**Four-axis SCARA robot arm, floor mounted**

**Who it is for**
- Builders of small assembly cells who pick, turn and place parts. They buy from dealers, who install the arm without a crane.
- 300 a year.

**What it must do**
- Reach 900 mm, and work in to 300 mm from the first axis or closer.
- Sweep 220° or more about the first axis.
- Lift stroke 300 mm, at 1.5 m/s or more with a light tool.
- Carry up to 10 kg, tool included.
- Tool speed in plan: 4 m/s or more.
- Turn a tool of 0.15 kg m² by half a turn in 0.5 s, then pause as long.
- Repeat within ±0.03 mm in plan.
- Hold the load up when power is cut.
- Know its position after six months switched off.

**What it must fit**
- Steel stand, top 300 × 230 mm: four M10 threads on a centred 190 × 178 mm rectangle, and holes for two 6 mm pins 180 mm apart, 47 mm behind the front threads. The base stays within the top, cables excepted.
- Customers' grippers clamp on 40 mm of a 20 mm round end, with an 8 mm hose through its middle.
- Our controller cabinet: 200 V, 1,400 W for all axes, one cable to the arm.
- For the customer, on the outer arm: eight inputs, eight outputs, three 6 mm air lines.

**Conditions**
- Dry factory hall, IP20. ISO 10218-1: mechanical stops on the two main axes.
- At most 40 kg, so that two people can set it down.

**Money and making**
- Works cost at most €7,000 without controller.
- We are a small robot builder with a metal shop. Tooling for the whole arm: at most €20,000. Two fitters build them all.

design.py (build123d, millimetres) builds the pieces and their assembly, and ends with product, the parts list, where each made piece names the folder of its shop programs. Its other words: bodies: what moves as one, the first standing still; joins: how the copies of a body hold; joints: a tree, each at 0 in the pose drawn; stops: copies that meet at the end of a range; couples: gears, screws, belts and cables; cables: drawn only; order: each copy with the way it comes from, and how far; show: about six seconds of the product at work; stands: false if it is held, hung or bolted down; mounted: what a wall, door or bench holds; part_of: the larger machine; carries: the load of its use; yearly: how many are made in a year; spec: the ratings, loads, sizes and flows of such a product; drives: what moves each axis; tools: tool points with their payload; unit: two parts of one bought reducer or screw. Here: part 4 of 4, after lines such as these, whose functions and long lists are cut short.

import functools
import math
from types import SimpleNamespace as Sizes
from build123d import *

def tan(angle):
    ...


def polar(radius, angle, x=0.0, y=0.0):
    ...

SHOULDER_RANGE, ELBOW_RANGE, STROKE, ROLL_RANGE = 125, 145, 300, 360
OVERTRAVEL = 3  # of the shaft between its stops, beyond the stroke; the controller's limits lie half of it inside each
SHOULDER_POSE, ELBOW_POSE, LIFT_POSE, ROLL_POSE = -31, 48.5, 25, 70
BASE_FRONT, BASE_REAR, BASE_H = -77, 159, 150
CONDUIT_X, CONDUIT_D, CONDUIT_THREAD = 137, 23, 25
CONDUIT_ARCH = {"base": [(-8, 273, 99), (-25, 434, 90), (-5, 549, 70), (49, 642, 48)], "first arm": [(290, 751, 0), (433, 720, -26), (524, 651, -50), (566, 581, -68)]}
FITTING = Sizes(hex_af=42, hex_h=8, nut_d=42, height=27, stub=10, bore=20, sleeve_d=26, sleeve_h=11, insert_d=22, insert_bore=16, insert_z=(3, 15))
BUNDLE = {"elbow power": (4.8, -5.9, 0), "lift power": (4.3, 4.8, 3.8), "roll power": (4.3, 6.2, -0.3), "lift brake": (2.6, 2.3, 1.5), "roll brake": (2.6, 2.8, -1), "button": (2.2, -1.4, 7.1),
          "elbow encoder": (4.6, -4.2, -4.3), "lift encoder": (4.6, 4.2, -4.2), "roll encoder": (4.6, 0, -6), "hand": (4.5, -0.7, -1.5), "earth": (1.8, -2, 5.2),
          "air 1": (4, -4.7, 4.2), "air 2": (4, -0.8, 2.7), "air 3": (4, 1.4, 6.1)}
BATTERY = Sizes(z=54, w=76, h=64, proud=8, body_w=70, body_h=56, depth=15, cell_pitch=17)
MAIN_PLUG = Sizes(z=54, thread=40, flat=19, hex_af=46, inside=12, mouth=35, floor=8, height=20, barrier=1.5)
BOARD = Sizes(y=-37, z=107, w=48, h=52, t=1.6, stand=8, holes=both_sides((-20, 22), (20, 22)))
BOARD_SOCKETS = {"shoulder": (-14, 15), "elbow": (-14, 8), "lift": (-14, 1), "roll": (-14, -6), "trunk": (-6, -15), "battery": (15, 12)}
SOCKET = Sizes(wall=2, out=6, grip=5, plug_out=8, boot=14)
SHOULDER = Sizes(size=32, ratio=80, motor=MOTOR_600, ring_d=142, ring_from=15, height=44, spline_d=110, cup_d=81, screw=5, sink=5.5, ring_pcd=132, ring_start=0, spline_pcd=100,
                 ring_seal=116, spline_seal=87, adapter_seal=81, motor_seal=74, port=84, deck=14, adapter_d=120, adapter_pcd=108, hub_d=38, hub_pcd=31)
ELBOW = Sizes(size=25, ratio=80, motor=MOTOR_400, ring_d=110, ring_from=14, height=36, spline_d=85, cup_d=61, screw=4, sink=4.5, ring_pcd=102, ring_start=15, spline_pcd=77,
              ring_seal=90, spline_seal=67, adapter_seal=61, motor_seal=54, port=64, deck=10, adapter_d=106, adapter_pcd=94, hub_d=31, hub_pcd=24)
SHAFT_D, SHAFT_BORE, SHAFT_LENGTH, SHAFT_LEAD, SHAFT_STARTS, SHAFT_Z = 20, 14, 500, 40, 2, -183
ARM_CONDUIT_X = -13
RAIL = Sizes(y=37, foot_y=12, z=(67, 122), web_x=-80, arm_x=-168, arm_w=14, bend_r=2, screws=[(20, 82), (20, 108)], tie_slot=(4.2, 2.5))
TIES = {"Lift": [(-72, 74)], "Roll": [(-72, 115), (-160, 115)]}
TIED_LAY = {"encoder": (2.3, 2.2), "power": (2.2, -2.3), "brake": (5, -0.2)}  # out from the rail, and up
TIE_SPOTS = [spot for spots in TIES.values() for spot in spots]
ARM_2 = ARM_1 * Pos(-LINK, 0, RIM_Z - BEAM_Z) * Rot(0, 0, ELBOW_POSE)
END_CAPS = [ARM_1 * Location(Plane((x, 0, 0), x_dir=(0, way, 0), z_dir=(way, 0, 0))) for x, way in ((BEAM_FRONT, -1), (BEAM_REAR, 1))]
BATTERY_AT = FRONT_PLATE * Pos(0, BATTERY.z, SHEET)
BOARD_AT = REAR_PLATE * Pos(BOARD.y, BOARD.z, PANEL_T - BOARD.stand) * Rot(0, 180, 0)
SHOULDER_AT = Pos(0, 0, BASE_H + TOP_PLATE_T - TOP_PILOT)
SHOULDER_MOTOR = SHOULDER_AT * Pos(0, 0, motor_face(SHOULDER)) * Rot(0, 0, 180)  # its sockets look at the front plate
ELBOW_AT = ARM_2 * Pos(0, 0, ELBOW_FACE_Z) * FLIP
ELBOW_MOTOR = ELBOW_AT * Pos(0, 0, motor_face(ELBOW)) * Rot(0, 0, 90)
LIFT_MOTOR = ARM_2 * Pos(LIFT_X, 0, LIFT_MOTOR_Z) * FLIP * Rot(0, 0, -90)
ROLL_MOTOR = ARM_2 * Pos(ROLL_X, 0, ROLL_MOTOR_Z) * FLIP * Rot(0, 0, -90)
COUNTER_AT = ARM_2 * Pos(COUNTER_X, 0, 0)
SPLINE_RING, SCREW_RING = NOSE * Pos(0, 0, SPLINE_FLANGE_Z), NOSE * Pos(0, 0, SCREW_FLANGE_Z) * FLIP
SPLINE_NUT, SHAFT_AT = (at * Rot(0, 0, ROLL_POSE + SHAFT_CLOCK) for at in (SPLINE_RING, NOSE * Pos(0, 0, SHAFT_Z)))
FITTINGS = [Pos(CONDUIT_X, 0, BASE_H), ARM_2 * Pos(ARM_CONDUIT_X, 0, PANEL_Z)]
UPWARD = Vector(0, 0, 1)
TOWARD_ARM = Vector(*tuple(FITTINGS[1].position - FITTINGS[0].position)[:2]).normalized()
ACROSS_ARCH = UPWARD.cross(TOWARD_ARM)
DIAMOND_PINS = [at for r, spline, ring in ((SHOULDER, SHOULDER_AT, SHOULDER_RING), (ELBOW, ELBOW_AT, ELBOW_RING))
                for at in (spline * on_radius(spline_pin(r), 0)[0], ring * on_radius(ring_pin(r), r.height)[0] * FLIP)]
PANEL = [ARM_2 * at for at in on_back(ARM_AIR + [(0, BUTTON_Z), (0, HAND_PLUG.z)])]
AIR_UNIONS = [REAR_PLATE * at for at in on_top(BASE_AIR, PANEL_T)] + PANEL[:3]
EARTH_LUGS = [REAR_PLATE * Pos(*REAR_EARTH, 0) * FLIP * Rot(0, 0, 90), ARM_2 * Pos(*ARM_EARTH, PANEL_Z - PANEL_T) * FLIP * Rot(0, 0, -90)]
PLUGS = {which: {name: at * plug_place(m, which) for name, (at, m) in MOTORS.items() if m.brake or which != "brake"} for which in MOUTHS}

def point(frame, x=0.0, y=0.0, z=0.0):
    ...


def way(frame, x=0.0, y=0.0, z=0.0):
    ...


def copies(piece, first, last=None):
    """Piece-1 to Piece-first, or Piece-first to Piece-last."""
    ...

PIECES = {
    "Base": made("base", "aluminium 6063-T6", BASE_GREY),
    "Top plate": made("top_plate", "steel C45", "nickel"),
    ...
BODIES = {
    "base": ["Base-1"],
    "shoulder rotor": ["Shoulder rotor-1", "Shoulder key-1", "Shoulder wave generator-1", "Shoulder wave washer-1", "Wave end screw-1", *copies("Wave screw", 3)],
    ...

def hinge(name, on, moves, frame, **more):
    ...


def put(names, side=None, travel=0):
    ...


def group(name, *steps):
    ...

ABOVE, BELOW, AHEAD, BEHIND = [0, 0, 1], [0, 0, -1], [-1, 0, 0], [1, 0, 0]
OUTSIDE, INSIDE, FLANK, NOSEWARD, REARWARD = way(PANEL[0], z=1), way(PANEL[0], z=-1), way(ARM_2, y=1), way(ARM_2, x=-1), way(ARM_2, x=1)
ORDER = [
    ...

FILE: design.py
    put("End cap-2", way(END_CAPS[1], z=1), 10), put(copies("End cap screw", 5, 8), way(END_CAPS[1], z=1), 15),
    group("cover", put("Cover-1"), put("Shaft guard-1", BELOW, 150)), put("@cover", ABOVE, 330), put([*copies("Rim screw", 4), *copies("Cover screw", 4)], ABOVE, 160), put(copies("Cover screw", 5, 8), OUTSIDE, 20),
]

# ==== The conduit, and in it the leads and air lines

BEND = 3.5  # a lead's bend radius, in diameters
SLEEVE_Z = FITTING.height + FITTING.sleeve_h


def station(body, at, heading):
    return [body, [round(v, 2) for v in at], [round(v, 4) for v in heading.normalized()]]


def run(body, corners, d):
    """Straight runs, joined by bends."""
    corners = [Vector(corner) for corner in corners]
    stations = [station(body, corners[0], corners[1] - corners[0])]
    for before, corner, after in zip(corners, corners[1:], corners[2:]):
        into, out = (corner - before).normalized(), (after - corner).normalized()
        leg = BEND * d * tan(into.get_angle(out) / 2)
        stations += [station(body, corner - into * leg, into), station(body, corner + out * leg, out)]
    return stations + [station(body, corners[-1], corners[-1] - corners[-2])]


def arch(lay):
    """Along the conduit, for a lead that lies so far off its centre line."""
    stations = []
    for body, points in CONDUIT_ARCH.items():
        for along, z, slope in points:
            forward, up = polar(1, slope)
            at, heading = Vector(CONDUIT_X, 0, z) + TOWARD_ARM * along, TOWARD_ARM * forward + UPWARD * up
            stations.append(station(body, at + ACROSS_ARCH.cross(heading) * lay.dot(TOWARD_ARM) + ACROSS_ARCH * lay.dot(ACROSS_ARCH), heading))
    return stations


def in_arm(*corners):
    return [point(ARM_2, *corner) for corner in corners]


def boot(motor, which, beyond=0):
    return point(PLUGS[which][motor], SOCKET.plug_out / 2, SOCKET.boot + beyond)


def at_main_connector(y, z, reach):
    """The last two corners of a lead that ends on a contact."""
    x = BASE_REAR - MAIN_PLUG.inside
    return [(x - reach, y, MAIN_PLUG.z + z), (x, y, MAIN_PLUG.z + z)]


def at_board(socket, reach):
    return [point(BOARD_AT, *BOARD_SOCKETS[socket], BOARD.t + z) for z in (reach, 0)]


def cable(d, finish, through):
    return {"d": d, "finish": finish, "through": through}


def through_conduit(name, finish, base_z, base_end, arm_z, arm_end):
    """From base_end up the conduit to arm_end; it runs straight through both clamps, and turns off at base_z and arm_z."""
    d, lay = BUNDLE[name][0], Vector(BUNDLE[name][1:])
    over = lay - TOWARD_ARM * 2 * lay.dot(TOWARD_ARM)
    base = [*base_end[::-1], Vector(CONDUIT_X, 0, base_z) + lay, (FITTINGS[0] * Pos(0, 0, SLEEVE_Z)).position + lay]
    arm = [(FITTINGS[1] * Pos(0, 0, SLEEVE_Z)).position + over, (ARM_2 * Pos(ARM_CONDUIT_X, 0, arm_z)).position + over, *arm_end]
    return cable(d, finish, run("base", base, d) + arch(lay) + run("second arm", arm, d))


def at_socket(frame, z, reach):
    """The last two corners of a lead or tube that ends at z behind a panel."""
    return [point(frame, z=z - reach), point(frame, z=z)]


def to_elbow_motor(which, corner, reach):
    return [*in_arm(corner), boot("Elbow", which, reach), boot("Elbow", which)]


def along_rail(motor, which, corner, before):
    """By corner onto the rail, so far before the motor's first tie; through its ties, and on to its plug."""
    (out, up), (x0, z), (x1, _) = TIED_LAY[which], TIES[motor][0], TIES[motor][-1]
    return [*in_arm(corner, (x0 + before, RAIL.y + out, z + up), (x1 - LEAD_OFF, RAIL.y + out, z + up)), boot(motor, which, LEAD_OFF), boot(motor, which)]


POWER, SIGNAL, AIR, EARTH = "black rubber", "grey plastic", "blue plastic", "green plastic"
LEAD_OFF, LUG_END = 13, 12


def at_lug(k, reach):
    return [point(EARTH_LUGS[k], LUG_END + x, 0, 1.8) for x in (reach, 0)]


CABLES = [
    cable(CONDUIT_D, "black plastic", [station("base", (FITTINGS[0] * Pos(0, 0, SLEEVE_Z)).position, UPWARD), *arch(Vector()), station("second arm", (FITTINGS[1] * Pos(0, 0, SLEEVE_Z)).position, -UPWARD)]),
    # motor power, screened: 4 x 0.75 mm2 for the shoulder, 4 x 0.5 for the elbow, 4 x 0.34 for lift and roll; the shoulder's leads pass beside its motor, to be plugged in from the front
    cable(6, POWER, run("base", [boot("Shoulder", "power"), boot("Shoulder", "power", 32), (32, -47, 61), *at_main_connector(-9, 5, 24)], 6)),
    through_conduit("elbow power", POWER, 113, [(126, 0, 96), *at_main_connector(-7, 11, 25)], 92, to_elbow_motor("power", (-25, -25, 72), 38)),
    through_conduit("lift power", POWER, 108, [(129, 14, 87), *at_main_connector(11, 8, 25)], 97, along_rail("Lift", "power", (-13, 12, 83), 27)),
    through_conduit("roll power", POWER, 104, [(135, 9, 90), *at_main_connector(5, 5, 34)], 78, along_rail("Roll", "power", (-31, 36, 92), 8)),
    # brakes and their release button
    through_conduit("lift brake", POWER, 112, [(132, 1, 74), *at_main_connector(0, -5, 14)], 86, along_rail("Lift", "brake", (-53, 44, 75), 4)),
    through_conduit("roll brake", POWER, 114, [(132, -3, 61), *at_main_connector(-4, -5, 13)], 81, along_rail("Roll", "brake", (-48, 39, 108), 11)),
    through_conduit("button", SIGNAL, 114, [(132, 20, 79), *at_main_connector(11, -5, 12)], 91, [*in_arm((8, 5, 94)), *at_socket(PANEL[3], -16, 8)]),
    # encoders and their trunk, screened, and their battery, whose lead has slack for the front plate to come off
    cable(4.6, SIGNAL, run("base", [boot("Shoulder", "encoder"), boot("Shoulder", "encoder", 15), (-19, -56, 64), (119, -28, 118), *at_board("shoulder", 15)], 4.6)),
    through_conduit("elbow encoder", SIGNAL, 112, [(120, -9, 65), *at_board("elbow", 69)], 91, to_elbow_motor("encoder", (-42, -29, 71), 12)),
    through_conduit("lift encoder", SIGNAL, 68, [(111, -48, 78), *at_board("lift", 22)], 94, along_rail("Lift", "encoder", (-26, 8, 84), 17)),
    through_conduit("roll encoder", SIGNAL, 93, [(124, -14, 50), *at_board("roll", 64)], 92, along_rail("Roll", "encoder", (-37, 7, 77), 21)),
    cable(5.5, SIGNAL, run("base", [*at_board("trunk", 36)[::-1], *at_main_connector(-11, -5, 21)], 5.5)),
    cable(2.5, SIGNAL, run("base", [*(point(BATTERY_AT, 20, 0, -BATTERY.depth - z) for z in (0, 11)), (-48, -58, BATTERY.z), (-20, -58, 120), (20, -58, 10), (60, -58, 119), *at_board("battery", 56)], 2.5)),
    # the user's signals and air
    through_conduit("hand", SIGNAL, 113, [(126, 1, 70), *at_main_connector(5, -5, 21)], 82, at_socket(PANEL[4], -10, 25)),
    *[through_conduit(f"air {k + 1}", AIR, base_z, [corner, *at_socket(AIR_UNIONS[k], -12, reach)], 82, at_socket(AIR_UNIONS[k + 3], -12, arm_reach))
      for k, (base_z, corner, reach, arm_reach) in enumerate(((109, (127, 16, 98), 16, 8), (110, (128, 6, 97), 18, 9), (111, (139, 13, 101), 23, 11)))],
    # protective earth
    through_conduit("earth", EARTH, 114, [(134, 7, 103), *at_main_connector(-1, 11, 11)], 93, [*in_arm((5, 0, 95)), *at_lug(1, 13)]),
    cable(2.5, EARTH, run("base", [*at_lug(0, 9)[::-1], (132, 6, 79), *at_main_connector(6, 11, 13)], 2.5)),
]

product = {
    "name": "Four-axis SCARA robot",
    "yearly": 300,
    "pieces": PIECES,
    "bodies": BODIES,
    "joins": [
        *[[standoff, "Rear plate-1", "press"] for standoff in copies("Board standoff", 4)],
        ["Battery case-1", "Front plate-1", "snap"], ["Battery lid-1", "Battery case-1", "snap"],
        *[[f"{plug}-{k}", f"{name} {part}-1" if name in ("Shoulder", "Elbow") else f"Belt motor {part}-{1 + (name == 'Roll')}", "press"]
          for which, plug, part in (("power", "Motor plug", "stator"), ("brake", "Brake plug", "brake"), ("encoder", "Encoder plug", "encoder")) for k, name in enumerate(PLUGS[which], 1)],
        # each flange is pressed on, and its seat staked over it
        *[[f"{pulley}-1", flange, "stake"] for pulley, flanges in (("Lift pulley", copies("Large flange", 2)), ("Roll pulley", copies("Small flange", 2)), ("Pinion", copies("Small flange", 3, 4)),
                                                                   ("Screw pulley", copies("Screw pulley flange", 2)), ("Spline pulley", ["Spline pulley flange-1"])) for flange in flanges],
        ["Countershaft-1", "Pinion-1", "press"],
        *[[pin, "Stop block-1", "press"] for pin in copies("Stop block pin", 2)],
        *[[pin, "Frame-1", "press"] for pin in copies("Bridge pin", 2)],
        *[[pin, "Base-1", "press"] for pin in copies("Joint pin", 2)],
        # a keyed press mandrel sets each diamond pin with its lands across the joint's radius
        *[[pin, f"{seat}-1", "press"] for pin, seat in zip(copies("Diamond pin", len(DIAMOND_PINS)), ("Top plate", "Beam", "Frame", "Beam"))],
        *[[collar, "Shaft-1", "clamp"] for collar in copies("Collar", 2)],
        ["Circlip-1", "Shaft-1", "snap"],
        *[[f"Bumper-{k}", f"Bumper core-{k}", "glue"] for k in (1, 2)],
        ["Buffer-1", "Screw nut-1", "glue"],
        ["Shaft guard-1", "Cover-1", "glue"],
        *[[pad, "Frame-1", "glue"] for pad in copies("Elbow pad", 2)],  # with urethane adhesive, on the bare rebate, which takes the blow
        *[[tie, "Lead rail-1", "tie"] for tie in copies("Cable tie", len(TIE_SPOTS))],
    ],
    "joints": [
        hinge("shoulder", "base", "first arm", SHOULDER_AT * Pos(0, 0, 25), range=[-SHOULDER_RANGE - SHOULDER_POSE, SHOULDER_RANGE - SHOULDER_POSE]),
        hinge("elbow", "first arm", "second arm", ELBOW_AT * Pos(0, 0, 20), range=[-ELBOW_RANGE - ELBOW_POSE, ELBOW_RANGE - ELBOW_POSE]),
        hinge("roll", "second arm", "spline nut", SPLINE_RING, range=[-ROLL_RANGE - ROLL_POSE, ROLL_RANGE - ROLL_POSE]),
        {"name": "lift", "type": "slide", "on": "spline nut", "moves": "shaft", "at": point(SPLINE_RING), "axis": [0, 0, 1], "range": [LIFT_POSE - STROKE - OVERTRAVEL, LIFT_POSE]},
        hinge("shoulder motor", "base", "shoulder rotor", SHOULDER_MOTOR),
        hinge("elbow motor", "second arm", "elbow rotor", ELBOW_MOTOR),
        hinge("screw nut", "second arm", "screw nut", SCREW_RING),
        hinge("lift motor", "second arm", "lift rotor", LIFT_MOTOR),
        hinge("countershaft", "second arm", "countershaft", COUNTER_AT),
        hinge("roll motor", "second arm", "roll rotor", ROLL_MOTOR),
    ],
    "stops": [{"joint": "lift", "at": LIFT_POSE, "between": ["Collar-1", "Spline nut-1"]}, {"joint": "lift", "at": LIFT_POSE - STROKE - OVERTRAVEL, "between": ["Collar-2", "Buffer-1"]}],
    "couples": [
        {"follows": "shoulder motor", "drive": "shoulder", "ratio": -SHOULDER.ratio, "between": ["Shoulder wave generator-1", "Shoulder flexspline-1"], "unit": True},
        {"follows": "elbow motor", "drive": "elbow", "ratio": ELBOW.ratio, "between": ["Elbow wave generator-1", "Elbow flexspline-1"], "unit": True},
        {"follows": "screw nut", "drive": "lift", "ratio": -360 / SHAFT_LEAD, "between": ["Screw nut-1", "Shaft-1"], "unit": True},  # it also turns with the roll, one to one, to keep the height
        {"follows": "lift motor", "drive": "screw nut", "between": ["Lift pulley-1", "Screw pulley-1"], "belt": "Lift belt-1"},
        {"follows": "countershaft", "drive": "roll", "between": ["Pinion-1", "Spline pulley-1"], "belt": "Second roll belt-1"},
        {"follows": "roll motor", "drive": "countershaft", "between": ["Roll pulley-1", "Counter pulley-1"], "belt": "First roll belt-1"},
    ],
    "drives": [
        {"joint": "shoulder", "by": ["Shoulder stator-1", "Shoulder rotor-1"], "rated": 110, "peak": 250, "speed": 187.5},  # a motor of 1.91 N m, 80:1
        {"joint": "elbow", "by": ["Elbow stator-1", "Elbow rotor-1"], "rated": 70, "peak": 120, "speed": 217.5},  # a motor of 1.27 N m, 80:1
        # the lift's rated force holds to 1100 mm/s, the motor's 3000 rpm; top speed is for short bursts, and the controller lowers the acceleration as the payload grows
        {"joint": "lift", "by": ["Belt motor stator-1", "Belt motor rotor-1"], "rated": 155, "peak": 470, "speed": 2000, "brake": True, "with": "roll"},  # a motor of 0.64 N m, a belt of 1.8:1, a lead of 40
        {"joint": "roll", "by": ["Belt motor stator-2", "Belt motor rotor-2"], "rated": 7.4, "peak": 15, "speed": 1700, "brake": True},  # a motor of 0.64 N m, two belts of 12.66:1 in all
    ],
    "tools": [{"on": "Shaft-1", "at": point(SHAFT_AT), "payload_kg": 10}],
    # Supply, all from the controller's cabinet (single-phase 200 V, 1.4 kVA, with its own breaker and a fuse on each rail) through the main connector:
    #   200 V three-phase from one servo driver for each motor, by its power lead: shoulder 3.8 A (11 A peak), elbow 2.6 A (8 A), lift and roll 1.6 A (5 A) each.
    #     Each power lead's braid is earthed on the main connector's shell, so that a chafed core meets earth; two jackets and that braid lie between it and any low-voltage lead.
    #   24 V 2 A from the controller's I/O supply: lift and roll brakes, 0.3 A each, from the two brake outputs by their brake leads;
    #     the brake release button, to an input by its own lead; the user's 8 inputs and 8 outputs, by the hand lead to the hand connector.
    #   5 V 0.5 A from the drivers, by the trunk to the encoder board, and by the four encoder leads to the encoders, 0.1 A each; their data pairs go back the same way.
    #     Their screens are joined on the board, and earthed through two of its standoffs.
    #   4.5 V from the three AA cells, by the battery lead and the board's resettable fuse, resistor and diode: 0.4 mA keeps the encoders' turn counts while the 5 V is off.
    #     Nothing else feeds that rail, so the encoders report weak cells while the robot runs; a supercapacitor of 0.47 F holds it for 5 minutes or more while the cells are changed.
    #   In the main connector, 12 phases and 5 earths lie above the barrier; trunk and screen (11), brakes (4), button (2) and hand (20) lie below it.
    #   Earth: from the main connector to a stud of its own on the rear plate, through the conduit to one on the harness bracket, and to each motor by the fourth core of its lead.
    # The stop button is on the controller's pendant: its two channels open the contactors ahead of the drivers, and the brakes fall in. There is no fan.
    "cables": CABLES,
    "order": ORDER,
    "show": [
        {"move": {"lift": -130}, "seconds": 0.6}, {"move": {"lift": 20}, "seconds": 0.5},
        {"move": {"shoulder": 100, "elbow": -130, "roll": 180}, "seconds": 1.4},
        {"move": {"lift": -150}, "seconds": 0.6}, {"move": {"roll": -180}, "seconds": 0.6}, {"move": {"lift": 20}, "seconds": 0.5},
        {"move": {"shoulder": -35, "elbow": 45, "roll": 0}, "seconds": 1.3}, {"move": {"shoulder": 0, "elbow": 0, "lift": 0}, "seconds": 0.7},
    ],
    "stands": False,
    "mounted": ["Base-1"],
    "part_of": "assembly cell",  # whose steel stand has the four M10 threads
    "carries": [{"on": ["Shaft-1"], "newtons": 100}],
    "spec": {"grams": 35000, "volts": 200, "watts": 1400, "ip": 20},
}
